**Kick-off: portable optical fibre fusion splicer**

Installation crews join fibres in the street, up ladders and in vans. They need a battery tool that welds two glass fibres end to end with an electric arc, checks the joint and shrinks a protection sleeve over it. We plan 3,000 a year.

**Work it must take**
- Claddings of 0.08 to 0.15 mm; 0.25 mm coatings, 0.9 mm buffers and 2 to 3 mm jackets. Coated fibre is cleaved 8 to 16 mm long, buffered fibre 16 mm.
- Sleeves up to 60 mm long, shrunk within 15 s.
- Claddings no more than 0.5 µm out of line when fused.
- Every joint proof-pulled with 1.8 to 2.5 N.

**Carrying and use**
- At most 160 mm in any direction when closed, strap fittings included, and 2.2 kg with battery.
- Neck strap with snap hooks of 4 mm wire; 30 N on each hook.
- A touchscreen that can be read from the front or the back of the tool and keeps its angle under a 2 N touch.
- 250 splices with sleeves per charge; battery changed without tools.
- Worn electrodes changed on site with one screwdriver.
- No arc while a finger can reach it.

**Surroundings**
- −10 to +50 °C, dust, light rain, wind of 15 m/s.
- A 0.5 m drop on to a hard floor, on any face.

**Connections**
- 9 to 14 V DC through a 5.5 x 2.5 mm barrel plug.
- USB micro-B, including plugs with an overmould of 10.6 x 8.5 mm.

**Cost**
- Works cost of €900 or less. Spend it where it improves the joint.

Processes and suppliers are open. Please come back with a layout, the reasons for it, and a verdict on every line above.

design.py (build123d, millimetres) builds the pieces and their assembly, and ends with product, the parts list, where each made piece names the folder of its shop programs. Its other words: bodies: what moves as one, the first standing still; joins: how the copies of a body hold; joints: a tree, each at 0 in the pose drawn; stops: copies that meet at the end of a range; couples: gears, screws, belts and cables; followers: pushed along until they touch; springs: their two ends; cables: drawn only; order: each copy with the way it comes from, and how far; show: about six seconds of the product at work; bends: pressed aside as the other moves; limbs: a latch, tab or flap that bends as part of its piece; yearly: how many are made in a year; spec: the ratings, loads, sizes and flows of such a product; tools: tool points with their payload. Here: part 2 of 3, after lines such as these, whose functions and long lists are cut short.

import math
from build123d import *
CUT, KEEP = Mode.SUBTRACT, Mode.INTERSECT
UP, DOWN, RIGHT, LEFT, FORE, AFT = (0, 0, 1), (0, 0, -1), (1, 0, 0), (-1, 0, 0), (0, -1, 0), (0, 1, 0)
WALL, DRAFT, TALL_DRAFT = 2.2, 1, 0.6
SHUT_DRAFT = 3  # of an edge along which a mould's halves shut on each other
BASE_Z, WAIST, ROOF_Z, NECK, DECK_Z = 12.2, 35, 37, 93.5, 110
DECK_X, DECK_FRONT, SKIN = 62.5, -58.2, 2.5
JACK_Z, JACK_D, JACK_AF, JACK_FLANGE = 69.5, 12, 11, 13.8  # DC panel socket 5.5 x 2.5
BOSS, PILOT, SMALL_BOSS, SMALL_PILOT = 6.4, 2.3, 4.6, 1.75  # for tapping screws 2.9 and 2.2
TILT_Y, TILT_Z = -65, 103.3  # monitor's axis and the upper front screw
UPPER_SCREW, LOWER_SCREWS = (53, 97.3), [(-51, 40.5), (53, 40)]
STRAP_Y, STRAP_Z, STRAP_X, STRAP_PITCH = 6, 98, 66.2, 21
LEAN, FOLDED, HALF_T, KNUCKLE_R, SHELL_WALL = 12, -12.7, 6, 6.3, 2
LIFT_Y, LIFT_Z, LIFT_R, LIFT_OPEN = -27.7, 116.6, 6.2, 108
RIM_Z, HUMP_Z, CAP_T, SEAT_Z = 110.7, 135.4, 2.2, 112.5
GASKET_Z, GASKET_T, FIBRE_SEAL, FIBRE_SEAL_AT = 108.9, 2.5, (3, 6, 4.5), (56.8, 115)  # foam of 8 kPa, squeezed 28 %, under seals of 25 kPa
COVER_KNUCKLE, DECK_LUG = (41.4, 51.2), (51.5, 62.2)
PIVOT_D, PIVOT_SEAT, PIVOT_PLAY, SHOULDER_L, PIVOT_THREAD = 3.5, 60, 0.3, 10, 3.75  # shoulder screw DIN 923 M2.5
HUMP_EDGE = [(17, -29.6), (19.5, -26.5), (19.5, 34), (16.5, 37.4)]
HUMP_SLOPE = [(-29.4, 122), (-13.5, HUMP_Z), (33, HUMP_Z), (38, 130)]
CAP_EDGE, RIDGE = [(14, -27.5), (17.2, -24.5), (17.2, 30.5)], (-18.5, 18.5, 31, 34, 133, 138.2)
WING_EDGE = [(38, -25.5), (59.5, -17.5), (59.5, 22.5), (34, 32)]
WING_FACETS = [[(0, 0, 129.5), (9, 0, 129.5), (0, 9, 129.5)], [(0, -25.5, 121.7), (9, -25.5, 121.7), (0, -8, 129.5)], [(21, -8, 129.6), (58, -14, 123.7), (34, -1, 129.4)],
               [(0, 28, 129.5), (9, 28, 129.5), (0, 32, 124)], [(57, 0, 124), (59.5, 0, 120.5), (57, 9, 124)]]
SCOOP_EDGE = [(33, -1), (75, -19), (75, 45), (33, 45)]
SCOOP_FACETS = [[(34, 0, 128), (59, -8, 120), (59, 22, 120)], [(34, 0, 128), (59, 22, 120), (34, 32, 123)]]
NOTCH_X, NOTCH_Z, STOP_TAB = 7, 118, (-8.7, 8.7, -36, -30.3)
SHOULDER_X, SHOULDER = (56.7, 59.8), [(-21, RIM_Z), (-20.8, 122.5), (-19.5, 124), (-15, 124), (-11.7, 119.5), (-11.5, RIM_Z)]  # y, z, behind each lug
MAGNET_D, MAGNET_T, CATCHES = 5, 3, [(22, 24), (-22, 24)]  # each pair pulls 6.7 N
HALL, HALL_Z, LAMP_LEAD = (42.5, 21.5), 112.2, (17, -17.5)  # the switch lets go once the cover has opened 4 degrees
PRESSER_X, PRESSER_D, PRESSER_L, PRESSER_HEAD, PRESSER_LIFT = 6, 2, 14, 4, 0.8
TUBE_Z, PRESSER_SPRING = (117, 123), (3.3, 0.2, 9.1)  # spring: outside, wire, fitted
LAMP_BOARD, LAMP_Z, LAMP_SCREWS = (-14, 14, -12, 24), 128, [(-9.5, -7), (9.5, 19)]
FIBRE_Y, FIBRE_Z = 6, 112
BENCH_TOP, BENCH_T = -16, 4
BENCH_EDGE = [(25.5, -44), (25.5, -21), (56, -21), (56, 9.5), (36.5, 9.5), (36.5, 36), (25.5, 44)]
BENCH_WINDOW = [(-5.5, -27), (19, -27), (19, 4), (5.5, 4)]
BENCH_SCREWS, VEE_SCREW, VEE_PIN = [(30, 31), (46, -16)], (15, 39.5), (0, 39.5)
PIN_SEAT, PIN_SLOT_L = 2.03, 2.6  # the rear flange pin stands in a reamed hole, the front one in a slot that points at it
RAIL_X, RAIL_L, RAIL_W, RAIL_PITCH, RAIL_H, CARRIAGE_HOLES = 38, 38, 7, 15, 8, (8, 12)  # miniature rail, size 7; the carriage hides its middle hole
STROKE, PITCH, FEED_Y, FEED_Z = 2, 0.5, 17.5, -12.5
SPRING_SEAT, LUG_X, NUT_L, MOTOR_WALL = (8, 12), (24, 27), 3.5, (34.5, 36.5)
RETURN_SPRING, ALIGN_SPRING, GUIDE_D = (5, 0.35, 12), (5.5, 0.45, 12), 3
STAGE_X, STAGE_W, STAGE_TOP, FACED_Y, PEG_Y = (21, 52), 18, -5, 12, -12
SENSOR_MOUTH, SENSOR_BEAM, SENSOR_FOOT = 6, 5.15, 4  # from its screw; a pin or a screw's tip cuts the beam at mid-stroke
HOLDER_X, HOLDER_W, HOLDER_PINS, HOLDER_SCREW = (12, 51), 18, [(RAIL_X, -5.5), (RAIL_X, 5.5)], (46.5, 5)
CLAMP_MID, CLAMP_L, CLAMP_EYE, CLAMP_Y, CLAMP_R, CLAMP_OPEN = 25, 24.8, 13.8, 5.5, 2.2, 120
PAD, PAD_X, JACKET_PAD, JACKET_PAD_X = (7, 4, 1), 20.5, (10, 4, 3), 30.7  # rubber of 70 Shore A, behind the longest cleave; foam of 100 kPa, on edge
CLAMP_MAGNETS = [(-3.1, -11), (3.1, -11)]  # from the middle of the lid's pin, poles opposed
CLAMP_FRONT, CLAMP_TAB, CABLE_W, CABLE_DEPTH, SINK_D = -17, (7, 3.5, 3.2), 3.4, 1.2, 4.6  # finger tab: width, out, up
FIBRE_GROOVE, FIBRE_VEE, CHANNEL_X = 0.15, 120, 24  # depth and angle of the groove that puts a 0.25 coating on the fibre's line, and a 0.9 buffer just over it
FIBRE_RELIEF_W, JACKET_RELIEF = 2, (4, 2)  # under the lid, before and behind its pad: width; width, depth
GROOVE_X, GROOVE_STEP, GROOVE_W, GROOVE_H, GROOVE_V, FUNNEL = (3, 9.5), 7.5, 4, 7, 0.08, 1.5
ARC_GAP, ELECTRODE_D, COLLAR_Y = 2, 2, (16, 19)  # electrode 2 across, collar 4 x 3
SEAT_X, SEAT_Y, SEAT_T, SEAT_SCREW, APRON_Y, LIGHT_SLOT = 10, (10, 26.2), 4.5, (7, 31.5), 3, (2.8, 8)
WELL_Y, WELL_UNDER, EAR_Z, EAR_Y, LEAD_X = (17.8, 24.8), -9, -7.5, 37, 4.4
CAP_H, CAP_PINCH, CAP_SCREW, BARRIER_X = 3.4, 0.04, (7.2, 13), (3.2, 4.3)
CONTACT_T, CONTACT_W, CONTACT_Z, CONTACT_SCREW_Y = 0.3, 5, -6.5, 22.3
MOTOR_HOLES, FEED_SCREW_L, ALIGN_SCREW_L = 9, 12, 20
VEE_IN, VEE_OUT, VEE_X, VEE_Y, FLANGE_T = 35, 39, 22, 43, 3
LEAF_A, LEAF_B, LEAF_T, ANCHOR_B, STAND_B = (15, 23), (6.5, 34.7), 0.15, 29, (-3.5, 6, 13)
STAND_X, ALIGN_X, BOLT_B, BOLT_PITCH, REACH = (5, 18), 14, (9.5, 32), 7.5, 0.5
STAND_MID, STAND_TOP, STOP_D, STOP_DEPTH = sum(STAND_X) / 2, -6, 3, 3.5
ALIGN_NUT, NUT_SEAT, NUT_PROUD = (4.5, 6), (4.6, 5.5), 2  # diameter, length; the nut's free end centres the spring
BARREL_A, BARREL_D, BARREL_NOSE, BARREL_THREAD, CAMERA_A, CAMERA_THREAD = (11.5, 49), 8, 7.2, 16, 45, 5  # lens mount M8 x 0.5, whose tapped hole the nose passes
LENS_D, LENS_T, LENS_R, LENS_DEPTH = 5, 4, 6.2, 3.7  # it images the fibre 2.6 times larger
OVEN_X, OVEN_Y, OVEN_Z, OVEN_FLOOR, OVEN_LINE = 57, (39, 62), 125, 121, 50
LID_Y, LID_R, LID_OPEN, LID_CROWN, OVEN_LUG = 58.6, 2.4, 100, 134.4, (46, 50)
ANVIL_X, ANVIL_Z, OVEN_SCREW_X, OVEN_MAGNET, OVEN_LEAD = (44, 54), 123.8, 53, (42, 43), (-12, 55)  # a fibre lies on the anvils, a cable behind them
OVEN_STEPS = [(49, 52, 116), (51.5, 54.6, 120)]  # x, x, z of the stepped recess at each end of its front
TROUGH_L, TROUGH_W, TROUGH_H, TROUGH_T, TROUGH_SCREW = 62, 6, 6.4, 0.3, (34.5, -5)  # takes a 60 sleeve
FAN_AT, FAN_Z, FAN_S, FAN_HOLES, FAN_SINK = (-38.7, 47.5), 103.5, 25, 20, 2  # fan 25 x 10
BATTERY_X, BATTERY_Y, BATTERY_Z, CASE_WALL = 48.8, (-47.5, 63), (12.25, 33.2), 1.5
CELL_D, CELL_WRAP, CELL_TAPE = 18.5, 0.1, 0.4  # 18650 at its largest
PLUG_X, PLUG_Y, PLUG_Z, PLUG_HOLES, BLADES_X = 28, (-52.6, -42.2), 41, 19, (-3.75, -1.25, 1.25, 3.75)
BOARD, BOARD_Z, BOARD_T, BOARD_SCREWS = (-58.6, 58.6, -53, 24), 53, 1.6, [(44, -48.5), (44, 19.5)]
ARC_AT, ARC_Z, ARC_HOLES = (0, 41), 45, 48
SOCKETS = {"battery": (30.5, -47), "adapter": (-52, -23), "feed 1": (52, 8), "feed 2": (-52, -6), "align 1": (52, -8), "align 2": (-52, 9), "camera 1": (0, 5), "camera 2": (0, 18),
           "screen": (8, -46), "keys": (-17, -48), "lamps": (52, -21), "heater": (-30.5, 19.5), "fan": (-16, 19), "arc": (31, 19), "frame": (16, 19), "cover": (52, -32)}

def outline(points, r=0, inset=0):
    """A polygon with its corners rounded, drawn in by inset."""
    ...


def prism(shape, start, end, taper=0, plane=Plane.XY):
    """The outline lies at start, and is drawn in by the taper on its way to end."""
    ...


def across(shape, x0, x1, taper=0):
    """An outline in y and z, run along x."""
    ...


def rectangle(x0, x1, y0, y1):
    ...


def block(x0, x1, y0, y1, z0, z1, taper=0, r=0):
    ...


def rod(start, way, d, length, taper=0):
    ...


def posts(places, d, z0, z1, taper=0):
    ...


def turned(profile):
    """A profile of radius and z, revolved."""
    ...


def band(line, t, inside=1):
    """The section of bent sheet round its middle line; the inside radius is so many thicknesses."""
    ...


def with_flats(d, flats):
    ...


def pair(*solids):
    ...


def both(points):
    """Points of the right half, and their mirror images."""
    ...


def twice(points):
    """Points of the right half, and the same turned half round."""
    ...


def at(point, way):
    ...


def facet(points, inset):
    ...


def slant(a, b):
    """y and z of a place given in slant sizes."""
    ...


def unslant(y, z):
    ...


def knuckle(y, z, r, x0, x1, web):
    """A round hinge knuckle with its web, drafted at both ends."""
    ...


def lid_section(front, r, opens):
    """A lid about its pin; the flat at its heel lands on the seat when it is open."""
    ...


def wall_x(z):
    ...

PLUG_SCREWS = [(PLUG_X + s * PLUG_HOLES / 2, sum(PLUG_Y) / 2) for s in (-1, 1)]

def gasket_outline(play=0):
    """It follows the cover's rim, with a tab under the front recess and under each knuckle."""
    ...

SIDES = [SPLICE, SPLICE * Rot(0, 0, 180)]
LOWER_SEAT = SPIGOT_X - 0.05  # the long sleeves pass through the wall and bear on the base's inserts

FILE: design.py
# ---------------------------------------------------------------- wind cover
def hump_slope(inset):
    (y0, z0), (y1, z1) = HUMP_SLOPE[:2]
    return across(outline([(2 * y0 - y1, 2 * z0 - z1), *HUMP_SLOPE[1:], (45, 122), (45, 100), (2 * y0 - y1, 100)], inset=inset), -30, 30)

def cover_form(inset):
    with BuildPart() as scoop:
        add(prism(outline(SCOOP_EDGE, inset=-inset), 131, 115, 15))
        with BuildPart(mode=CUT):
            add(block(20, 80, -30, 50, 100, 140))
            for points in SCOOP_FACETS:
                split(bisect_by=facet(points, inset), keep=Keep.BOTTOM)
    with BuildPart() as form:
        add(prism(outline(both(WING_EDGE), inset=inset), RIM_Z, HUMP_Z, 1.5))
        split(bisect_by=Plane.YZ)
        for points in WING_FACETS:
            split(bisect_by=facet(points, inset), keep=Keep.BOTTOM)
        add(scoop.part, mode=CUT)
        mirror(about=Plane.YZ)
        add(prism(outline(both(HUMP_EDGE), inset=inset), RIM_Z, HUMP_Z + 1, 1.5) & hump_slope(inset))
    return form.part


def cover_room():
    """One wall inside the cover's form, its corners rounded with half a wall."""
    return offset(cover_form(1.5 * WALL), WALL / 2, kind=Kind.ARC, mode=Mode.PRIVATE)


PRESSERS = both([(PRESSER_X, FIBRE_Y)])


def cover_notches():
    """Open at the rim: the recess in front, hollows behind the knuckles, and the fibre's way out at each end."""
    (x, top), (t, width, _) = FIBRE_SEAL_AT, FIBRE_SEAL
    return [block(-NOTCH_X - 0.1, NOTCH_X + 0.1, -35, -25.9, RIM_Z, NOTCH_Z, SHUT_DRAFT), *pair(block(COVER_KNUCKLE[0] + 2, COVER_KNUCKLE[1] - 2, LIFT_Y + 3.8, LIFT_Y + 12, RIM_Z, LIFT_Z + 3, DRAFT, 1)),
            *pair(*(block(x0, x1, FIBRE_Y - w / 2, FIBRE_Y + w / 2, RIM_Z, z, DRAFT) for x0, x1, w, z in ((55, x + t + 0.1, width, top), (x + t - 0.1, 75, 10, FIBRE_Z + 0.6), (55, 75, CABLE_W, FIBRE_Z + 2))))]


def cover_pivot():
    return rod((COVER_KNUCKLE[0] - 0.1, LIFT_Y, LIFT_Z), RIGHT, PIVOT_D - 0.04, 40)


def presser_bores():
    return posts(PRESSERS, 4.5, HUMP_Z, TUBE_Z[1], TALL_DRAFT)


def make_wind_cover():
    web = [(LIFT_Y, RIM_Z), (LIFT_Y + 10, RIM_Z), (LIFT_Y + 10, LIFT_Z + LIFT_R), (LIFT_Y, LIFT_Z + LIFT_R)]
    with BuildPart() as room:
        inside = cover_room()
        add(inside)
        add(block(-NOTCH_X - 2.3, NOTCH_X + 2.3, -35, -23.8, HUMP_Z, RIM_Z, DRAFT), mode=CUT)
        add([*posts(CATCHES, MAGNET_D + 3, HUMP_Z, SEAT_Z, TALL_DRAFT), *posts([HALL], 6, HUMP_Z, SEAT_Z, TALL_DRAFT)], mode=CUT)
        add([*posts(PRESSERS, 7, HUMP_Z, TUBE_Z[0], DRAFT), *posts(LAMP_SCREWS, SMALL_BOSS, HUMP_Z, LAMP_Z, DRAFT)], mode=CUT)
        add([hollow & inside for hollow in (*posts(CATCHES, 4, SEAT_Z, HUMP_Z, TALL_DRAFT), *posts([HALL], 2.2, SEAT_Z, HUMP_Z, TALL_DRAFT))])
    with BuildPart() as cover:
        add([cover_form(0), block(*RIDGE, DRAFT, 1)])
        add(pair(knuckle(LIFT_Y, LIFT_Z, LIFT_R, *COVER_KNUCKLE, web), block(58, 61, FIBRE_Y - 6.5, FIBRE_Y + 6.5, RIM_Z, 118.6, DRAFT)))
        add(pair(across(SHOULDER, *SHOULDER_X) & block(*SHOULDER_X, -30, 0, RIM_Z, HUMP_Z, DRAFT)))
        seam = COVER_KNUCKLE[0] + 2.6
        add(pair(block(COVER_KNUCKLE[0] + 0.3, seam + 3, LIFT_Y, LIFT_Y + 6, LIFT_Z + LIFT_R - 1, LIFT_Z + LIFT_R + 0.6, DRAFT)))
        add(pair(block(seam, seam + 1, LIFT_Y - 8, LIFT_Y, LIFT_Z + 8, LIFT_Z - 8) - rod((seam, LIFT_Y, LIFT_Z), RIGHT, 2 * LIFT_R - 1.2, 1)), mode=CUT)
        add([room.part, *cover_notches(), *pair(cover_pivot())], mode=CUT)
        add([*posts(CATCHES, MAGNET_D + 0.1, SEAT_Z, SEAT_Z + MAGNET_T), *posts([HALL], 3.1, SEAT_Z, SEAT_Z + 2), *posts(LAMP_SCREWS, SMALL_PILOT, LAMP_Z, HUMP_Z - 1.2)], mode=CUT)
        add([*presser_bores(), *posts(PRESSERS, PRESSER_D + 0.2, *TUBE_Z)], mode=CUT)
    return cover.part


def make_cover_cap():
    with BuildPart() as cap:
        add(prism(outline(both(CAP_EDGE), 2), 120, 140, TALL_DRAFT) & hump_slope(-CAP_T))
        add(hump_slope(0), mode=CUT)
        tops = cap.faces().filter_by(lambda f: f.normal_at().Z > 0.5)
        chamfer([e for f in tops for e in f.edges() if e.length < 30 or abs(e.center().X) > 1], 0.6)
        add(posts(PRESSERS, 2.6, HUMP_Z, HUMP_Z - 2.5, 3))  # spring spigots
    return cap.part


def make_cover_gasket():
    with BuildPart() as gasket:
        extrude(gasket_outline(), GASKET_T, dir=UP)
    return gasket.part


def make_fibre_seal():
    """Its edge at x = 0 is bonded in the cover's notch; the other closes on the gasket round a fibre or cable."""
    t, width, height = FIBRE_SEAL
    return block(0, height, -width / 2, width / 2, 0, t)


PRESSER_NECK, PRESSER_TOP = TUBE_Z[1] + PRESSER_LIFT - FIBRE_Z, HUMP_Z - PRESSER_SPRING[2] - FIBRE_Z


def make_presser_head():
    """It is bonded on the ceramic pin, seats the spring and keeps the pin in the cover."""
    return make_ring(PRESSER_D + 0.05, PRESSER_HEAD, PRESSER_NECK, PRESSER_TOP)


def make_spring(outer, wire, fitted):
    return turned(rectangle(outer / 2 - wire, outer / 2, 0, fitted))


# ---------------------------------------------------------------- splicing unit
SLANT = Rot(-135, 0, 0)  # turns x, a, b into x, y, z
BENCH_UNDER = BENCH_TOP - BENCH_T
STAGE_UNDER = BENCH_TOP + RAIL_H

VEE_SCREWS, VEE_PINS = twice(both([VEE_SCREW])), twice([VEE_PIN])
BOLTS_X = [STAND_MID - BOLT_PITCH / 2, STAND_MID + BOLT_PITCH / 2]
RAIL_SCREWS = [(RAIL_X - RAIL_PITCH, 0), (RAIL_X + RAIL_PITCH, 0)]
ALIGN_SENSOR = (BOLTS_X[0], BOLT_B[1], LEAF_A[0])
STAGE_SCREWS = [(RAIL_X + i * CARRIAGE_HOLES[0] / 2, j * CARRIAGE_HOLES[1] / 2) for i in (-1, 1) for j in (-1, 1)]
MOTOR_SCREWS = [-MOTOR_HOLES / 2, MOTOR_HOLES / 2]
TURN = [Rot(0, 0, 0), Rot(0, 0, 180)]


def vee_section():
    top, flange = -BENCH_UNDER * math.sqrt(2), (FLANGE_T - BENCH_UNDER) * math.sqrt(2)
    half = [slant(VEE_IN, VEE_IN - 2), slant(VEE_IN, LEAF_A[1]), slant(ANCHOR_B, LEAF_A[1]), slant(ANCHOR_B, LEAF_A[0]), slant(VEE_IN, LEAF_A[0]), slant(VEE_IN, top - VEE_IN),
            (-VEE_Y, BENCH_UNDER), (-VEE_Y, BENCH_UNDER - FLANGE_T), slant(VEE_OUT, flange - VEE_OUT), slant(VEE_OUT, VEE_OUT - 4)]
    return both(half)


# Holes of one side: start, way, diameter, depth, in x, a, b
VEE_HOLES = {"microscope": ((0, VEE_OUT, 0), FORE, BARREL_D, VEE_OUT - VEE_IN), "motor": ((ALIGN_X, VEE_OUT, 0), FORE, 4.1, VEE_OUT - VEE_IN),
             **{f"motor screw {s}": ((ALIGN_X + s, VEE_OUT, 0), FORE, 1.8, VEE_OUT - VEE_IN) for s in MOTOR_SCREWS},
             **{f"bolt {x}": ((x, LEAF_A[0], BOLT_B[1]), AFT, 2.2, LEAF_A[1] - LEAF_A[0]) for x in BOLTS_X},
             "sensor": (ALIGN_SENSOR, UP, 2, LEAF_A[1] - LEAF_A[0]), "stop pin": ((STAND_MID, sum(LEAF_A) / 2, VEE_OUT), DOWN, STOP_D - 0.02, VEE_OUT - ANCHOR_B)}
STAND_STOP = (STOP_D + 2 * REACH, STOP_DEPTH)


def make_alignment_base():
    with BuildPart() as base:
        add(across(vee_section(), -VEE_X, VEE_X))
        add([turn * SLANT * rod(*hole) for turn in TURN for hole in VEE_HOLES.values()], mode=CUT)
        add([*posts(VEE_SCREWS, 2.5, BENCH_UNDER, BENCH_UNDER - FLANGE_T), *posts(VEE_PINS, 1.98, BENCH_UNDER, BENCH_UNDER - FLANGE_T)], mode=CUT)
    return base.part


def stand_section():
    """Its arm ends in a ledge and a fence for the V-groove, with 0.1 for the bond."""
    (b0, b1, b2), side = STAND_B, GROOVE_W / 2 + 0.1
    ledge = [(side, -GROOVE_H - 1.2), (side, -GROOVE_H), (-side, -GROOVE_H), (-side, STAND_TOP)]
    return [(-STAND_TOP * math.sqrt(2) - b0, b0), (LEAF_A[1], b0), (LEAF_A[1], b2), (LEAF_A[0], b2), (LEAF_A[0], b1), *(unslant(y, z) for y, z in ledge)]


def make_groove_stand():
    """Drawn in x, a, b."""
    with BuildPart() as stand:
        add(across(stand_section(), *STAND_X))
        add(rod((ALIGN_X, LEAF_A[1], 0), FORE, *NUT_SEAT), mode=CUT)
        add([rod((x, LEAF_A[0], BOLT_B[0]), AFT, 2.2, 10) for x in BOLTS_X], mode=CUT)
        add(rod((STAND_MID, sum(LEAF_A) / 2, STAND_B[2]), DOWN, *STAND_STOP), mode=CUT)  # its play on the stop pin is the stand's reach
    return stand.part


def make_align_nut():
    return make_ring(3, ALIGN_NUT[0], 0, ALIGN_NUT[1])


def make_leaf():
    with BuildPart() as leaf:
        add(block(*STAND_X, *LEAF_B, 0, LEAF_T, r=0.5))
        add(posts([(x, b) for x in BOLTS_X for b in BOLT_B], 2.2, 0, LEAF_T), mode=CUT)
    return leaf.part


NUT_PLATE = (13, 5.6, 2)


def make_nut_plate():
    length, width, t = NUT_PLATE
    with BuildPart() as plate:
        add(block(-length / 2, length / 2, -width / 2, width / 2, 0, t, r=1))
        add(posts(both([(BOLT_PITCH / 2, 0)]), 2, 0, t), mode=CUT)
    return plate.part


def make_v_groove():
    """A 90 degree groove for claddings of 0.08 to 0.15. At the inner end its flanks rise as a funnel; the outer end is lowered for the coating of a fibre cleaved to 8."""
    half = GROOVE_W / 2
    with BuildPart() as groove:
        add(across(both([(GROOVE_V + FUNNEL, FUNNEL), (half, FUNNEL), (half, -GROOVE_H)]) + [(0, -GROOVE_V)], *GROOVE_X))
        add([block(GROOVE_X[0] + FUNNEL, GROOVE_X[1], -half, half, 0, FUNNEL), block(GROOVE_STEP, GROOVE_X[1], -half, half, -1, 0)], mode=CUT)
    return groove.part


BARREL_L, BARREL_BORE, LENS_SEAT = BARREL_A[1] - BARREL_A[0], 4, LENS_D + 0.08


def make_microscope_barrel():
    """An insulator, since it lies under an electrode."""
    r, nose, step = BARREL_D / 2, BARREL_NOSE / 2, BARREL_L - BARREL_THREAD
    return turned([(LENS_SEAT / 2, 0), (nose - 0.3, 0), (nose, 0.3), (nose, step), (r, step + r - nose), (r, BARREL_L - 0.4), (r - 0.4, BARREL_L),
                   (BARREL_BORE / 2, BARREL_L), (BARREL_BORE / 2, LENS_DEPTH), (LENS_SEAT / 2, LENS_DEPTH)])


def make_lens():
    """Origin: the barrel's mouth. Its flatter face looks at the fibre, and its crown rests on the shoulder."""
    sag = lambda d: LENS_R - math.sqrt(LENS_R ** 2 - d * d / 4)
    top = LENS_DEPTH + sag(BARREL_BORE)
    with BuildPart() as lens:
        with BuildSketch(Plane.XZ):
            with BuildLine():
                rim = Polyline((0, top), (0, top - LENS_T), (LENS_D / 2, top - LENS_T), (LENS_D / 2, top - sag(LENS_D)))
                TangentArc(rim @ 0, rim @ 1, tangent=(1, 0))
            make_face()
        revolve(axis=Axis.Z)
    return lens.part


def make_camera():
    with BuildPart() as camera:
        add([rod((0, 0, 0), UP, 10, 6), rod((0, 0, 6), UP, 12, 3)])  # round, so that it turns beside the motor
        add([rod((0, 0, 0), UP, BARREL_D, CAMERA_THREAD), rod((0, 0, 0), UP, BARREL_BORE, 6)], mode=CUT)
    return camera.part


def make_motor():
    """Its face lies on z = 0, the screw points to +z."""
    with BuildPart() as motor:
        add([block(-6, 6, -5, 5, -9, 0, r=1), rod((0, 0, -9), DOWN, 15, 11), rod((0, 0, 0), UP, 4, 0.6)])
        add([*posts([(s, 0) for s in MOTOR_SCREWS], 1.6, 0, -3), rod((0, 0, 0.6), DOWN, 3.04, 5.6)], mode=CUT)
    return motor.part


def make_home_sensor():
    """Origin: on its seat, at its screw; the fork opens toward +x."""
    with BuildPart() as sensor:
        add([block(-2.8, SENSOR_MOUTH, -3.2, 3.2, 0, SENSOR_FOOT), block(2, SENSOR_MOUTH, -3.2, 3.2, 0, 7)])
        add([block(2.7, SENSOR_MOUTH, -1.6, 1.6, 0, 7), rod((0, 0, 0), UP, 2.2, SENSOR_FOOT)], mode=CUT)
    return sensor.part


def make_lead_screw(length):
    return rod((0, 0, -5), UP, 3, length + 5)


def motor_wall(stock=0):
    return block(MOTOR_WALL[0], MOTOR_WALL[1] + 1, FEED_Y - 7, FEED_Y + 7, BENCH_TOP, FEED_Z + 4, DRAFT) & block(0, MOTOR_WALL[1] + stock, 0, 40, BENCH_UNDER, 0)


def bench_casting():
    stop = LUG_X[0] - STROKE + 0.05  # two kerbs meet the stage's lug, beside the spring
    with BuildPart() as bench:
        add(prism(outline(twice(BENCH_EDGE), 1.5), BENCH_UNDER, BENCH_TOP, 1.5))
        add(prism(outline(twice(BENCH_WINDOW), 1.5), BENCH_TOP, BENCH_UNDER, 3), mode=CUT)
        for turn in TURN:
            add([turn * motor_wall(), turn * block(*SPRING_SEAT, FEED_Y - 3, FEED_Y + 3, BENCH_TOP, FEED_Z + 3, DRAFT)])
            add([turn * block(stop - 4, stop, FEED_Y + y - 1, FEED_Y + y + 1, BENCH_TOP, BENCH_TOP + 2, DRAFT) for y in (-3.5, 3.5)])
            add(turn * block(RAIL_X - RAIL_PITCH - 2, RAIL_X + RAIL_PITCH, RAIL_W / 2 - 0.4, RAIL_W / 2 + 2, BENCH_TOP, BENCH_TOP + 1.2, DRAFT))
    return bench.part


PEG_X, PEG_D = RAIL_X, 2.5
SLOT_X, SLOT = PEG_X - 0.25, (2 * STROKE + PEG_D + 0.5, 3.2)
FEED_SENSOR = (PEG_X - PEG_D / 2 - SENSOR_BEAM, PEG_Y)
BENCH_TAPS = twice([*RAIL_SCREWS, FEED_SENSOR, *both([SEAT_SCREW])])
GUIDE_HOLE = ((SPRING_SEAT[1] + 0.1, FEED_Y, FEED_Z), LEFT, GUIDE_D - 0.02, 4.5)
BENCH_SIDE_HOLES = [((MOTOR_WALL[1], FEED_Y, FEED_Z), LEFT, 4.1, 2.5), *(((MOTOR_WALL[1], FEED_Y + s, FEED_Z), LEFT, 1.8, 2.5) for s in MOTOR_SCREWS)]


def make_bench():
    with BuildPart() as bench:
        add(bench_casting())
        for places, d in ((twice(BENCH_SCREWS), 3.2), (VEE_SCREWS, 2.7), (VEE_PINS[:1], PIN_SEAT), (BENCH_TAPS, 2)):
            add(posts(places, d, BENCH_UNDER, BENCH_TOP), mode=CUT)
        add([turn * rod(*hole) for turn in TURN for hole in (*BENCH_SIDE_HOLES, GUIDE_HOLE)], mode=CUT)
        add([turn * block(RAIL_X - RAIL_L / 2, RAIL_X + RAIL_L / 2, 0, RAIL_W / 2, BENCH_TOP, STAGE_UNDER) for turn in TURN], mode=CUT)  # each rail lies against a milled shoulder
        with BuildSketch(Plane.XY.offset(BENCH_TOP)):  # the outer end of this slot stops the stage's pin
            with Locations(twice([(SLOT_X, PEG_Y)])):
                RectangleRounded(*SLOT, 1.5)
            with Locations(VEE_PINS[1]):
                SlotOverall(PIN_SLOT_L, PIN_SEAT, rotation=90)
        extrude(amount=-BENCH_T, mode=CUT)
    return bench.part


def rail_section(play):
    w, waist = RAIL_W / 2 + play, 2.9 + play
    return both([(w, -play), (w, 2.2), (waist, 2.8), (waist, 3.3), (w, 3.8), (w, 4.8 + play)])


def make_rail():
    with BuildPart() as rail:
        add(across(rail_section(0), -RAIL_L / 2, RAIL_L / 2))
        with Locations([(k * RAIL_PITCH, 0, 4.8) for k in (-1, 0, 1)]):
            CounterBoreHole(1.2, 2.1, 2.3)
    return rail.part


def make_carriage():
    with BuildPart() as carriage:
        add([block(-6.75, 6.75, -8.5, 8.5, 1.5, RAIL_H), block(-11.25, 11.25, -8.2, 8.2, 1.5, RAIL_H - 0.4)])
        add([across(rail_section(0.04), -12, 12), *posts([(x - RAIL_X, y) for x, y in STAGE_SCREWS], 2, RAIL_H, RAIL_H - 2.5)], mode=CUT)
    return carriage.part


def stage_casting():
    half, far = STAGE_W / 2, FEED_Y + 4.5
    with BuildPart() as stage:
        add(prism(outline([(STAGE_X[0], -half), (PEG_X - 4, -half), (PEG_X - 3, PEG_Y - 3), (PEG_X + 3, PEG_Y - 3), (PEG_X + 4, -half), (STAGE_X[1], -half), (STAGE_X[1], half),
                           (LUG_X[1], half), (LUG_X[1], far), (STAGE_X[0], far)], 1), STAGE_UNDER, STAGE_TOP + 0.3, 2))
        add(block(*LUG_X, FEED_Y - 4.5, far, STAGE_UNDER, BENCH_TOP + 0.5, TALL_DRAFT, 1))
        add([rod((LUG_X[0], FEED_Y, FEED_Z), RIGHT, 3.3, 3), across([(FEED_Y - 1.65, FEED_Z), (FEED_Y + 1.65, FEED_Z), (FEED_Y + 1.8, BENCH_TOP), (FEED_Y - 1.8, BENCH_TOP)], *LUG_X)], mode=CUT)
    return stage.part


def make_stage():
    with BuildPart() as stage:
        add(stage_casting())
        add(block(0, 60, -20, FACED_Y, STAGE_TOP, 0), mode=CUT)  # the holder's seat is faced
        with Locations([(x, y, STAGE_TOP) for x, y in STAGE_SCREWS]):
            CounterSinkHole(1.1, SINK_D / 2, counter_sink_angle=90)
        add([*posts([*HOLDER_PINS, (PEG_X, PEG_Y)], PEG_D - 0.02, STAGE_UNDER, STAGE_TOP), *posts([HOLDER_SCREW], 2, STAGE_UNDER, STAGE_TOP)], mode=CUT)
    return stage.part


NUT_W, NUT_H = 6, 8
NUT_UNDER = BENCH_TOP + 0.25 - FEED_Z


def make_feed_nut():
    """Its flat underside runs just over the bench, which keeps it from turning."""
    with BuildPart() as nut:
        add(block(0, NUT_L, -NUT_W / 2, NUT_W / 2, NUT_UNDER, NUT_UNDER + NUT_H))
        add(rod((0, 0, 0), RIGHT, 3, NUT_L), mode=CUT)
    return nut.part


CLAMP_KNUCKLES = (CLAMP_MID - CLAMP_EYE / 2 - 3.1, CLAMP_MID + CLAMP_EYE / 2 + 0.1)
CLAMP_PIN = ((CLAMP_KNUCKLES[0], CLAMP_Y, CLAMP_R), RIGHT)
HOLDER_MAGNETS = [(CLAMP_MID + x, CLAMP_Y + y) for x, y in CLAMP_MAGNETS]


def holder_casting():
    web = [(CLAMP_Y - CLAMP_R - 0.05, 0), (CLAMP_Y + CLAMP_R + 0.05, 0), (CLAMP_Y + CLAMP_R, CLAMP_R), (CLAMP_Y - CLAMP_R, CLAMP_R)]
    with BuildPart() as holder:
        add(block(*HOLDER_X, -HOLDER_W / 2, HOLDER_W / 2, STAGE_TOP, 0, DRAFT, 1))
        add([knuckle(CLAMP_Y, CLAMP_R, CLAMP_R, x, x + 3, web) for x in CLAMP_KNUCKLES])
        add([block(CHANNEL_X, HOLDER_X[1] + 2, -CABLE_W / 2, CABLE_W / 2, 0, -CABLE_DEPTH, 3), *posts(HOLDER_MAGNETS, MAGNET_D + 0.1, 0, -MAGNET_T)], mode=CUT)  # channel for a jacket of 2 to 3
    return holder.part


def make_fibre_holder():
    """One groove carries coating or buffer under the whole pad. A buffered fibre is cleaved to 16, and the presser bends its glass down into the V-groove."""
    half = FIBRE_GROOVE * math.tan(math.radians(FIBRE_VEE / 2))
    with BuildPart() as holder:
        add(holder_casting())
        add(across([(-half, 0), (half, 0), (0, -FIBRE_GROOVE)], HOLDER_X[0], CHANNEL_X + 1), mode=CUT)
        add([*posts(HOLDER_PINS, PEG_D + 0.03, STAGE_TOP, 0), rod(*CLAMP_PIN, 1.98, 21)], mode=CUT)
        with Locations((*HOLDER_SCREW, 0)):
            CounterSinkHole(1.1, SINK_D / 2, counter_sink_angle=90)
    return holder.part


PAD_FACE, JACKET_PAD_FACE = -0.15, -0.6  # from the holder's top


def clamp_reliefs():
    """They run out through both ends of the lid, so that only its pads touch fibre and jacket."""
    ways = ((0, PAD_X - PAD[0] / 2, FIBRE_RELIEF_W, PAD[2] + PAD_FACE), (CHANNEL_X, HOLDER_X[1], *JACKET_RELIEF))
    return [Pos(-CLAMP_MID, -CLAMP_Y, -CLAMP_R) * block(x0, x1, -wide / 2, wide / 2, 0, deep, SHUT_DRAFT) for x0, x1, wide, deep in ways]


def clamp_casting():
    """Origin: on its pin."""
    half, (width, out, up) = CLAMP_L / 2, CLAMP_TAB
    tab = [(CLAMP_FRONT + 1, -CLAMP_R), (CLAMP_FRONT, -CLAMP_R), (CLAMP_FRONT - out, up - 1.4), (CLAMP_FRONT - out + 0.1, up), (CLAMP_FRONT - out + 1.4, up), (CLAMP_FRONT + 1, CLAMP_R)]
    with BuildPart() as clamp:
        add([across(lid_section(CLAMP_FRONT, CLAMP_R, CLAMP_OPEN), -half, half), across(tab, half - width, half) & block(half - width, 20, -30, 0, -CLAMP_R, up, DRAFT)])
        add(block(-half, half, -30, 20, -CLAMP_R, up, DRAFT), mode=KEEP)
        add(pair(block(CLAMP_EYE / 2 - 0.08, 20, -CLAMP_R - 0.32, 10, CLAMP_R, -CLAMP_R, DRAFT)), mode=CUT)
        for x, length, wide, deep in ((PAD_X, *PAD[:2], PAD[2] + PAD_FACE), (JACKET_PAD_X, JACKET_PAD[0], JACKET_PAD[2], JACKET_PAD[1] + JACKET_PAD_FACE)):
            add(Pos(x - CLAMP_MID, -CLAMP_Y, -CLAMP_R) * block(-length / 2 - 0.15, length / 2 + 0.15, -wide / 2 - 0.15, wide / 2 + 0.15, 0, deep, 2), mode=CUT)
        add([*clamp_reliefs(), *posts(CLAMP_MAGNETS, MAGNET_D + 0.1, -CLAMP_R, MAGNET_T - CLAMP_R)], mode=CUT)
    return clamp.part


def make_holder_lid():
    with BuildPart() as lid:
        add(clamp_casting())
        add(rod((-10, 0, 0), RIGHT, 2.1, 20), mode=CUT)
    return lid.part


def make_pad(length, width, t):
    return block(-length / 2, length / 2, -width / 2, width / 2, 0, t, r=0.5)


def make_electrode():
    r = ELECTRODE_D / 2
    return turned([(0, ARC_GAP / 2), (0.05, ARC_GAP / 2), (r, ARC_GAP / 2 + 3.5), (r, COLLAR_Y[0]), (2, COLLAR_Y[0]), (2, COLLAR_Y[1]), (0, COLLAR_Y[1])])


def seat_relief():
    return block(-2 * SEAT_X, 2 * SEAT_X, 0, WELL_Y[0] - 1.5, WELL_UNDER, -SEAT_T, SHUT_DRAFT)


def make_electrode_holder():
    """It stands on the bench, with play on its screws to centre the point. The contact lies in a well that the cap shuts, and an apron floors the splice chamber."""
    vee, (x, y) = ELECTRODE_D / math.sqrt(2), SEAT_SCREW
    rib = across([(WELL_Y[1] - 3, WELL_UNDER), (y - 3.7, BENCH_TOP), (EAR_Y - 0.3, BENCH_TOP), (EAR_Y - 0.1, WELL_UNDER)], x - 1, x + 1) & block(x - 1, x + 1, 0, 50, WELL_UNDER, BENCH_TOP, TALL_DRAFT)
    with BuildPart() as holder:
        add([block(-SEAT_X, SEAT_X, *SEAT_Y, WELL_UNDER, 0, DRAFT, 1), block(-SEAT_X, SEAT_X, WELL_Y[1], EAR_Y, WELL_UNDER, EAR_Z, DRAFT, 1)])
        add(seat_relief(), mode=CUT)
        add(block(0.6 - SEAT_X, SEAT_X - 0.6, APRON_Y, SEAT_Y[0] + 2, -SEAT_T, 1.5 - SEAT_T, DRAFT, 1))
        add([*pair(rib), *posts(both([SEAT_SCREW]), 5.4, WELL_UNDER, BENCH_TOP, DRAFT), *posts([(0, CONTACT_SCREW_Y)], SMALL_BOSS, WELL_UNDER, WELL_UNDER - 4.2, DRAFT)])
        add([block(-LIGHT_SLOT[0], LIGHT_SLOT[0], 0, LIGHT_SLOT[1], -2, -SEAT_T, DRAFT, 1), prism([(-vee, 0), (vee, 0), (0, -vee)], 0, -WELL_Y[0], plane=Plane.XZ)], mode=CUT)
        add([block(1.8 - SEAT_X, SEAT_X - 1.8, *WELL_Y, 0, CONTACT_Z - CONTACT_T, DRAFT, 1), block(-2.3, 2.3, COLLAR_Y[0], COLLAR_Y[1], 0, -2.6, TALL_DRAFT)], mode=CUT)
        add(pair(block(*BARRIER_X, SEAT_Y[0] - 1, COLLAR_Y[1], 0, -1.5, DRAFT)), mode=CUT)
        add([*posts(both([CAP_SCREW]), 3, 0, -SEAT_T), *posts(both([SEAT_SCREW]), 2.4, BENCH_TOP, EAR_Z), *posts([(LEAD_X, CONTACT_SCREW_Y)], 2.1, CONTACT_Z, WELL_UNDER)], mode=CUT)
        add(posts([(0, CONTACT_SCREW_Y)], SMALL_PILOT, CONTACT_Z, CONTACT_Z - 5.1), mode=CUT)
    return holder.part


def cap_slot():
    return block(-1.2, 1.2, 0, COLLAR_Y[0], 0, ELECTRODE_D / 2 - CAP_PINCH, DRAFT)


def make_electrode_cap():
    """It springs on to the middle of the electrode's seat and lands on the inserts. Two tongues lengthen the creepage to its screws."""
    with BuildPart() as cap:
        add(block(0.15 - SEAT_X, SEAT_X - 0.15, SEAT_Y[0] + 0.15, SEAT_Y[1] - 0.15, 0, CAP_H, DRAFT, 1))
        add(pair(block(BARRIER_X[0] + 0.1, BARRIER_X[1] - 0.1, SEAT_Y[0] + 0.2, COLLAR_Y[1] + 1, 0, -1.3, DRAFT)))
        add([cap_slot(), block(-3, 3, COLLAR_Y[0] - 0.2, COLLAR_Y[1] + 1.5, 0, 2.3, DRAFT), *posts(both([CAP_SCREW]), 2.2, 0, CAP_H)], mode=CUT)
    return cap.part


CONTACT_Y = COLLAR_Y[1] - 0.2 + CONTACT_T / 2  # pressed 0.2 back by the electrode's collar
CONTACT = [(CONTACT_SCREW_Y + 2.2, CONTACT_Z - CONTACT_T / 2), (CONTACT_Y, CONTACT_Z - CONTACT_T / 2), (CONTACT_Y, 1.5)]

def make_contact():
    with BuildPart() as contact:
        add(across(band(CONTACT, CONTACT_T, 2), -CONTACT_W / 2, CONTACT_W / 2))
        add(posts([(0, CONTACT_SCREW_Y)], 2.4, CONTACT_Z, CONTACT_Z - 1), mode=CUT)
    return contact.part


# ---------------------------------------------------------------- oven
LID_Z = OVEN_Z + LID_R
TROUGH_SCREWS = [(x, OVEN_LINE + y) for x, y in both([TROUGH_SCREW])]


def oven_duct():
    return block(2 - OVEN_X, OVEN_X - 2, OVEN_Y[0] + 2, OVEN_Y[1] - 2, DECK_Z, OVEN_FLOOR - 2, DRAFT, 1)


def oven_eye():
    return rod((OVEN_LUG[0] - 0.1, LID_Y, LID_Z), RIGHT, 1.7, 30)


def make_oven_housing():
    """A fork before each anvil and a V in the end wall lead the fibre under the lid's pad."""
    (y0, y1), under, half, line = OVEN_Y, OVEN_FLOOR - 2, PAD[1] / 2, Pos(0, OVEN_LINE, ANVIL_Z)
    fork = both([(half - 0.4, 2.2), (half + 0.3, 2.2), (half + 0.4, OVEN_FLOOR - ANVIL_Z)]) + [(0, 0)]
    notch = [(-3.5, 1.3), (0, 0), (1.4, 0.7), (half + 0.3, 0.7), (half + 0.4, -1.8), (half + CABLE_W + 0.2, -1.8), (half + CABLE_W + 0.3, 1.3)]
    web = [(LID_Y - 2.3, OVEN_FLOOR), (LID_Y + 2.3, OVEN_FLOOR), (LID_Y + 2.2, LID_Z), (LID_Y - 2.2, LID_Z)]
    with BuildPart() as oven:
        add(block(-OVEN_X, OVEN_X, y0, y1, DECK_Z, OVEN_Z, DRAFT, 2.5))
        add([oven_duct(), block(2.3 - OVEN_X, OVEN_X - 2.3, y0 + 2.3, LID_Y + 0.3, OVEN_Z, OVEN_FLOOR, DRAFT, 1)], mode=CUT)
        add(pair(knuckle(LID_Y, LID_Z, 2.2, *OVEN_LUG, web), block(ANVIL_X[0] - 1, OVEN_X - 2, OVEN_LINE - half, OVEN_LINE + half, OVEN_FLOOR, ANVIL_Z, DRAFT)))
        add(pair(line * (across(fork, ANVIL_X[0] - 2.2, ANVIL_X[0]) & block(ANVIL_X[0] - 2.2, ANVIL_X[0] - 0.6, -5, 5, OVEN_FLOOR - ANVIL_Z, 3, DRAFT))))
        add(pair(line * across(notch, OVEN_X - 2.5, OVEN_X), oven_eye()), mode=CUT)
        add([block(x - 7, x + 7, LID_Y - 1, y1 + 1, OVEN_Z, OVEN_Z - 2.5, DRAFT) for x in (-20, 0, 20)], mode=CUT)  # air outlets
        add(pair(*(block(x0, x1, y0 - 1, y0 + 1.1, OVEN_Z, z, DRAFT) for x0, x1, z in OVEN_STEPS)), mode=CUT)
        add(block(-29, 29, OVEN_LINE - 5.5, OVEN_LINE + 5.5, under, OVEN_FLOOR, r=1), mode=CUT)
        add(posts([OVEN_MAGNET], MAGNET_D + 2, OVEN_FLOOR, OVEN_Z, DRAFT))
        add(posts([OVEN_MAGNET], MAGNET_D + 0.1, OVEN_Z, OVEN_Z - MAGNET_T), mode=CUT)
        add([*posts(both([(OVEN_SCREW_X, OVEN_LINE)]), SMALL_BOSS + 0.6, under, DECK_Z, DRAFT), *posts(TROUGH_SCREWS, SMALL_BOSS, under, under - 5, DRAFT)])
        add([*posts(both([(OVEN_SCREW_X, OVEN_LINE)]), SMALL_PILOT, DECK_Z, under, TALL_DRAFT), *posts(TROUGH_SCREWS, SMALL_PILOT, under - 5, OVEN_FLOOR)], mode=CUT)
    return oven.part


def oven_crown(inset):
    return block(-39.5 + inset, 39.5 - inset, 41 + inset, 56 - inset, LID_Z + LID_R - inset, LID_CROWN - inset, 25, 3.5 - inset / 2)


VISOR = [(35.5, 129.3), (35.5, 131.3), (49, 131.3), (53.5, 129.5), (56.7, OVEN_Z + 0.3), (56.7, OVEN_Z), (54.4, OVEN_Z), (52, 128), (48.5, 129.3)]  # x, z of a finger tab
LID_X = OVEN_X - 0.3


def lid_hollows():
    roof = LID_Z + LID_R - 2
    return [block(2 - LID_X, LID_X - 2, OVEN_Y[0] + 2.5, LID_Y - LID_R, OVEN_Z, roof, DRAFT, 1), block(-36, 36, 45, 53.5, roof, LID_CROWN - 2, 20)]


def lid_pin_seat():
    return rod((LID_X - 14, LID_Y, LID_Z), RIGHT, 1.49, 30)


def make_oven_lid():
    top, front = LID_Z + LID_R, OVEN_Y[0] + 0.3
    with BuildPart() as lid:
        add(Pos(0, LID_Y, LID_Z) * across(lid_section(front - LID_Y, LID_R, LID_OPEN), -LID_X, LID_X))
        add(prism(both([(LID_X, OVEN_Z), (LID_X - 0.1, top - 1.5), (LID_X - 2, top)]), -30, -70, plane=Plane.XZ), mode=KEEP)
        add([oven_crown(0), *pair(prism(VISOR, -35.5, -front - 2, plane=Plane.XZ))])
        add(block(-27, 27, 36, 44.2, LID_CROWN, top + 0.6, 25), mode=CUT)
        add(lid_hollows(), mode=CUT)
        add(pair(block(OVEN_LUG[0] - 0.3, OVEN_LUG[1] + 0.3, LID_Y - 2.7, 65, top, OVEN_Z, TALL_DRAFT), lid_pin_seat()), mode=CUT)
        add(pair(block(ANVIL_X[0] - 0.2, ANVIL_X[1] + 0.2, OVEN_LINE - 2.2, OVEN_LINE + 2.2, top - 2, ANVIL_Z + 0.85, DRAFT)))
        add(posts([OVEN_MAGNET], MAGNET_D + 2, top - 2, OVEN_Z, DRAFT))
        add(posts([OVEN_MAGNET], MAGNET_D + 0.1, OVEN_Z, OVEN_Z + MAGNET_T), mode=CUT)
    return lid.part


TROUGH_SECTION = both([(TROUGH_W / 2 + TROUGH_T / 2, TROUGH_T / 2), (TROUGH_W / 2 + TROUGH_T / 2, TROUGH_H)][::-1])
TROUGH_EAR = [(TROUGH_L / 2, 1.5), (TROUGH_SCREW[0] + 3, 1.5), (TROUGH_SCREW[0] + 3, TROUGH_SCREW[1] - 2.8), (TROUGH_L / 2 + 1, TROUGH_SCREW[1] - 2.8), (TROUGH_L / 2 + 1, -1.5), (TROUGH_L / 2, -1.5)]


def make_oven_trough():
    with BuildPart() as trough:
        add([across(band(TROUGH_SECTION, TROUGH_T), -TROUGH_L / 2, TROUGH_L / 2), *pair(prism(TROUGH_EAR, 0, TROUGH_T))])
        add(posts(both([TROUGH_SCREW]), 2.4, 0, TROUGH_T), mode=CUT)
    return trough.part


def make_fan_frame():
    corners = twice(both([(FAN_HOLES / 2, FAN_HOLES / 2)]))
    with BuildPart() as frame:
        add(block(-FAN_S / 2, FAN_S / 2, -FAN_S / 2, FAN_S / 2, 0, 10, r=2))
        add([rod((0, 0, 0), UP, 22.6, 10), *posts(corners, 2.8, 0, 10), *posts(corners, 4.4, 10 - FAN_SINK, 10)], mode=CUT)
        add([rod((0, 0, 0), UP, 14, 1.8), rod((0, 0, 0), UP, 3, 7), block(-12, 12, -1, 1, 0, 1.8)])
    return frame.part


def make_fan_rotor():
    with BuildPart() as rotor:
        add(rod((0, 0, 2.2), UP, 14, 7.3))
        add(rod((0, 0, 2.2), UP, 3.04, 4.8), mode=CUT)
        with PolarLocations(0, 7):
            add(across([(-2.6, 2.8), (-2, 2.8), (2.6, 9), (2, 9)], 6, 10.6))
    return rotor.part


# ---------------------------------------------------------------- other bought parts
def make_cells():
    """Five 18650 cells lie along the case and one across it, shrink-wrapped with their circuit, on foam tape."""
    half, y0 = 2.5 * CELL_D + CELL_WRAP, BATTERY_Y[0] + CASE_WALL + 0.3
    pack = prism([(-half, y0), (66 - half, y0), (66 - half, y0 + CELL_D), (half, y0 + CELL_D), (half, y0 + CELL_D + 66), (-half, y0 + CELL_D + 66)], 0, CELL_D + 2 * CELL_WRAP + CELL_TAPE)
    return pack.fillet(1, pack.edges())


def blades(play=0):
    return [block(PLUG_X + x - 0.3 - play, PLUG_X + x + 0.3 + play, BATTERY_Y[0] - 1, BATTERY_Y[0] + 5 + play, 26 - play, 31 + play) for x in BLADES_X]


def make_battery_plug():
    with BuildPart() as plug:
        add([block(PLUG_X - 6, PLUG_X + 6, PLUG_Y[0] + 0.2, BATTERY_Y[0] - 0.2, 24, PLUG_Z), block(PLUG_X - 12, PLUG_X + 12, PLUG_Y[0] + 0.2, PLUG_Y[1], PLUG_Z, PLUG_Z + 1.5, r=1), *blades()])
        add(posts(PLUG_SCREWS, 2.4, PLUG_Z, PLUG_Z + 2), mode=CUT)
    return plug.part


def make_battery_socket():
    with BuildPart() as socket:
        add(block(PLUG_X - 6.6, PLUG_X + 6.6, BATTERY_Y[0], BATTERY_Y[0] + 8.5, 24, BATTERY_Z[1]))
        add(blades(0.04), mode=CUT)
        add([prism(rectangle(PLUG_X + x - 1.1, PLUG_X + x + 1.1, 25.2, 31.8), -BATTERY_Y[0], -BATTERY_Y[0] - 1.3, 30, Plane.XZ) for x in BLADES_X], mode=CUT)  # funnels
    return socket.part


def make_arc_supply():
    with BuildPart() as module:
        add([block(-20, 20, -11, 11, 0, 16, r=2), block(-ARC_HOLES / 2 - 4, ARC_HOLES / 2 + 4, -5, 5, 0, 1.5, r=2)])
        add(posts(both([(ARC_HOLES / 2, 0)]), 3.2, 0, 2), mode=CUT)
    return module.part


def make_jack():
    """Its flange lies on z = 0; two flats keep it from turning."""
    with BuildPart() as jack:
        add([prism(with_flats(JACK_D, JACK_AF), -14, 0), rod((0, 0, 0), UP, JACK_FLANGE, 2), *(block(-1.1, 1.1, y - 0.2, y + 0.2, -18.5, -14) for y in (-4, 0, 4))])
        add(make_ring(2.45, 6.3, -8, 2), mode=CUT)
    return jack.part


def make_grommet():
    return turned([(1.5, -3), (4, -3), (4, -1.5), (2.5, -1.5), (2.5, 0), (4, 0), (4, 1.5), (1.5, 1.5)])


def make_nut(d, flats, t):
    with BuildPart() as nut:
        with BuildSketch():
            RegularPolygon(flats / 2, 6, major_radius=False)
            Circle(d / 2, mode=CUT)
        extrude(amount=t)
    return nut.part


def make_ring(bore, d, z0, z1):
    return turned(rectangle(bore / 2, d / 2, z0, z1))


def make_pin(d, length):
    return turned([(0, 0), (0.4 * d, 0), (d / 2, 0.1 * d), (d / 2, length - 0.1 * d), (0.4 * d, length), (0, length)])


def make_screw(kind, d, length):
    """The shank points to -z. Kinds: cap, pan, tapping, button, sunk, star."""
    r = d / 2
    head = {"cap": [(r, 0), (0.75 * d + 0.35, 0), (0.75 * d + 0.35, d)], "pan": [(r, 0), (d, 0), (d, 0.36 * d), (0.6 * d, 0.8 * d)], "tapping": [(r, 0), (0.95 * d, 0), (0.95 * d, 0.48 * d), (0.62 * d, 0.83 * d)],
            "button": [(r, 0), (0.95 * d, 0), (0.95 * d, 0.1 * d), (0.75 * d, 0.36 * d), (0.4 * d, 0.55 * d)], "sunk": [(r, -0.62 * d), (1.12 * d, 0)], "star": [(r, -r), (d, 0)]}[kind]
    tip, top = [(0.1 * d, -length), (r, 0.8 * d - length)] if kind == "tapping" else [(0.38 * d, -length), (r, 0.12 * d - length)], head[-1][1]
    lobes = {"star": 6, "pan": 4, "tapping": 4}.get(kind)
    with BuildPart() as screw:
        add(turned([(0, -length), *tip, *head, (0, top)]))
        with BuildSketch(Plane.XY.offset(top)):
            if lobes:
                Polygon(*(Vector(d * (0.28 if k % 2 else 0.5), 0).rotate(Axis.Z, 180 * k / lobes) for k in range(2 * lobes)), align=None)
            else:
                RegularPolygon(0.38 * d, 6)
        extrude(amount=-0.3 * d, mode=CUT)
    return screw.part


def make_pivot_screw():
    tip = -SHOULDER_L - PIVOT_THREAD
    with BuildPart() as screw:
        add(turned([(0, tip), (1.25, tip), (1.25, -SHOULDER_L), (PIVOT_D / 2 - 0.02, -SHOULDER_L), (PIVOT_D / 2 - 0.02, 0), (2.75, 0), (2.75, 1.5), (2.45, 1.8), (0, 1.8)]))
        add(block(-0.3, 0.3, -3, 3, 0.9, 1.8), mode=CUT)
    return screw.part


# ---------------------------------------------------------------- the product
MONITOR = Location((0, TILT_Y, TILT_Z), (90 - LEAN, 0, 0))
SLANTS = [side * SLANT for side in SIDES]
STRAPS = [Plane((s * STRAP_X, STRAP_Y, STRAP_Z), (0, s, 0), (s, 0, 0)).location for s in (1, -1)]
CLAMPS = [side * Pos(CLAMP_MID, CLAMP_Y, CLAMP_R) for side in SIDES]
FEEDS = [side * Plane((MOTOR_WALL[1], FEED_Y, FEED_Z), AFT, LEFT).location for side in SIDES]
ALIGNS = [place * Plane((ALIGN_X, VEE_OUT, 0), RIGHT, FORE).location for place in SLANTS]
SCOPES = [place * at((0, BARREL_A[0], 0), AFT) for place in SLANTS]
SENSORS = [place for side, slope in zip(SIDES, SLANTS) for place in (slope * Plane(ALIGN_SENSOR, FORE, DOWN).location, side * Pos(*FEED_SENSOR, BENCH_TOP))]
FAN = Location((*FAN_AT, FAN_Z), (180, 0, 0))
BOARD_TOP, JACK_X = BOARD_Z + BOARD_T, -wall_x(JACK_Z) + WALL
UPPER_SEATS, LOWER_SEATS = [(DECK_X, TILT_Y, TILT_Z), (DECK_X, *UPPER_SCREW)], [(LOWER_SEAT, *p) for p in LOWER_SCREWS]
TAP = "hexalobular countersunk screw ISO 14581 M3x{}, with locking patch"


def sideways(points, out=0):
    """Places on the right side and then on the left, looking outward."""
    return [at((s * (x + out), y, z), (s, 0, 0)) for s in (1, -1) for x, y, z in points]


def flat(points, z, way=UP):
    return [at((x, y, z), way) for x, y in points]


def spot(place, *point):
    return [round(v, 3) for v in (place * Pos(*point)).position]


def way_of(place, way):
    return [round(v, 4) for v in (place * Pos(way)).position - place.position]


def names(piece, first, last=None):
    """names(piece, 4) is its first four copies."""
    return [f"{piece}-{n}" for n in (range(first, last + 1) if last else range(1, first + 1))]


def side_of(n, **counts):
    """The copies that belong to side n, where each side has so many of a piece."""
    return [name for piece, k in counts.items() for name in names(piece.replace("_", " "), (n - 1) * k + 1, n * k)]


def put(copies, way, travel=25):
    return {"put": [copies] if isinstance(copies, str) else copies, "from": list(way), "travel": travel}


def group(name, first, *steps):
    return {"group": name, "steps": [{"put": [first]}, *steps]}


def thread(male, d, pitch, start, end):
    return {"male": male, "d": d, "pitch": pitch, "from": list(start), "to": list(end)}


def made(name, material, finish, **more):
    return {name: {"folder": name.lower().replace(" ", "_"), "material": material, "finish": finish, **more}}


def bought(name, what, finish, material, grams, **more):
    return {name: {"bought": what, "finish": finish, "material": material, "grams": grams, **more}}


def wires(*points, socket=None, cores=2, d=1, sheath="plastic"):
    """A lead of one or two cores; a point is on the frame unless a body's name comes before it."""
    points = [p if isinstance(p[0], str) else ("frame", *p) for p in points]
    if socket:
        points += [("frame", *SOCKETS[socket], BOARD_TOP + 9), ("frame", *SOCKETS[socket], BOARD_TOP)]
    ways = [(Vector(points[min(k + 1, len(points) - 1)][1:]) - Vector(points[max(k - 1, 0)][1:])).normalized() for k in range(len(points))]
    return [{"d": d, "finish": f"{colour} {sheath}", "through": [[p[0], [round(p[1] + shift, 2), p[2], p[3]], [round(v, 2) for v in way]] for p, way in zip(points, ways)]}
            for colour, shift in ((("red", -d / 2), ("black", d / 2)) if cores == 2 else (("white", 0),))]


BLACK, BRONZE, CASE, HOT = "#222222 plastic", "#b98a55 paint", "PC-ABS V0", "PPS-GF40"
FEED_MOTOR = "geared stepper motor 15 mm, 5 V 0.25 A, 18 deg, 1:50, with lead screw M3 x 12"
ALIGN_MOTOR = "geared stepper motor 15 mm, 5 V 0.25 A, 18 deg, 1:150, with lead screw M3 x 20"
RAIL, TORQUE_HINGE = "profile rail and carriage miniature 7, standard, 38 long, 0.98 kN", "knurled press-in torque hinge 8 x 17.5, 0.2 N m, shaft 5 with flats, end tapped M3"
TOUCHSCREEN, AXIAL_FAN = "capacitive touchscreen TFT module 480 x 272, parallel RGB, with backlight driver, 5 V 1.5 W", "axial fan 25 x 25 x 10, counterbored, 5 V 0.6 W, 4 m3/h"
MOTOR_THREADS = [thread(False, 1.6, 0.35, (s, 0, 0), (s, 0, -3)) for s in MOTOR_SCREWS]

pieces = {
    **made("Deck", "PBT-GF30 V0", BLACK), **made("Body", CASE, BRONZE), **made("Rear panel", CASE, BRONZE), **made("Base", CASE, BLACK),
    **made("Bottom plate", "aluminium 5052-H32", "black anodised aluminium"), **made("Battery case", CASE, BLACK), **made("Battery lid", CASE, BLACK),
    **made("Right upper bumper", "rubber EPDM", "black rubber"), **made("Left upper bumper", "rubber EPDM", "black rubber"),
    **made("Right lower bumper", "rubber EPDM", "black rubber"), **made("Left lower bumper", "rubber EPDM", "black rubber"), **made("Port flap", "rubber EPDM", "black rubber"),
    **made("Bumper sleeve", "aluminium 6061-T6", "aluminium"), **made("Long sleeve", "aluminium 6061-T6", "aluminium"),
    **made("Strap bracket", "stainless steel 304", "stainless steel"), **made("Strap ring", "stainless steel 304", "stainless steel"),
    **made("Bezel", CASE, BLACK), **made("Monitor back", CASE, BLACK), **made("Keypad film", "PET", "#77797c plastic", flexible=True), **made("Key mat", "silicone", "#dcdcdc plastic"),
    **made("Key board", "FR4", "green"), **made("Control board", "FR4", "green"), **made("Lamp board", "FR4", "green"),
    **made("Wind cover", CASE, BLACK), **made("Cover cap", CASE, "#8a9099 paint"), **made("Cover gasket", "foam", "black foam"), **made("Fibre seal", "foam", "black foam"),
    **made("Presser head", "brass C360", "brass"), **made("Align nut", "brass C360", "brass"), **made("Align spring", "stainless steel 304", "stainless steel"),
    **made("Presser spring", "stainless steel 304", "stainless steel"), **made("Return spring", "stainless steel 304", "stainless steel"),
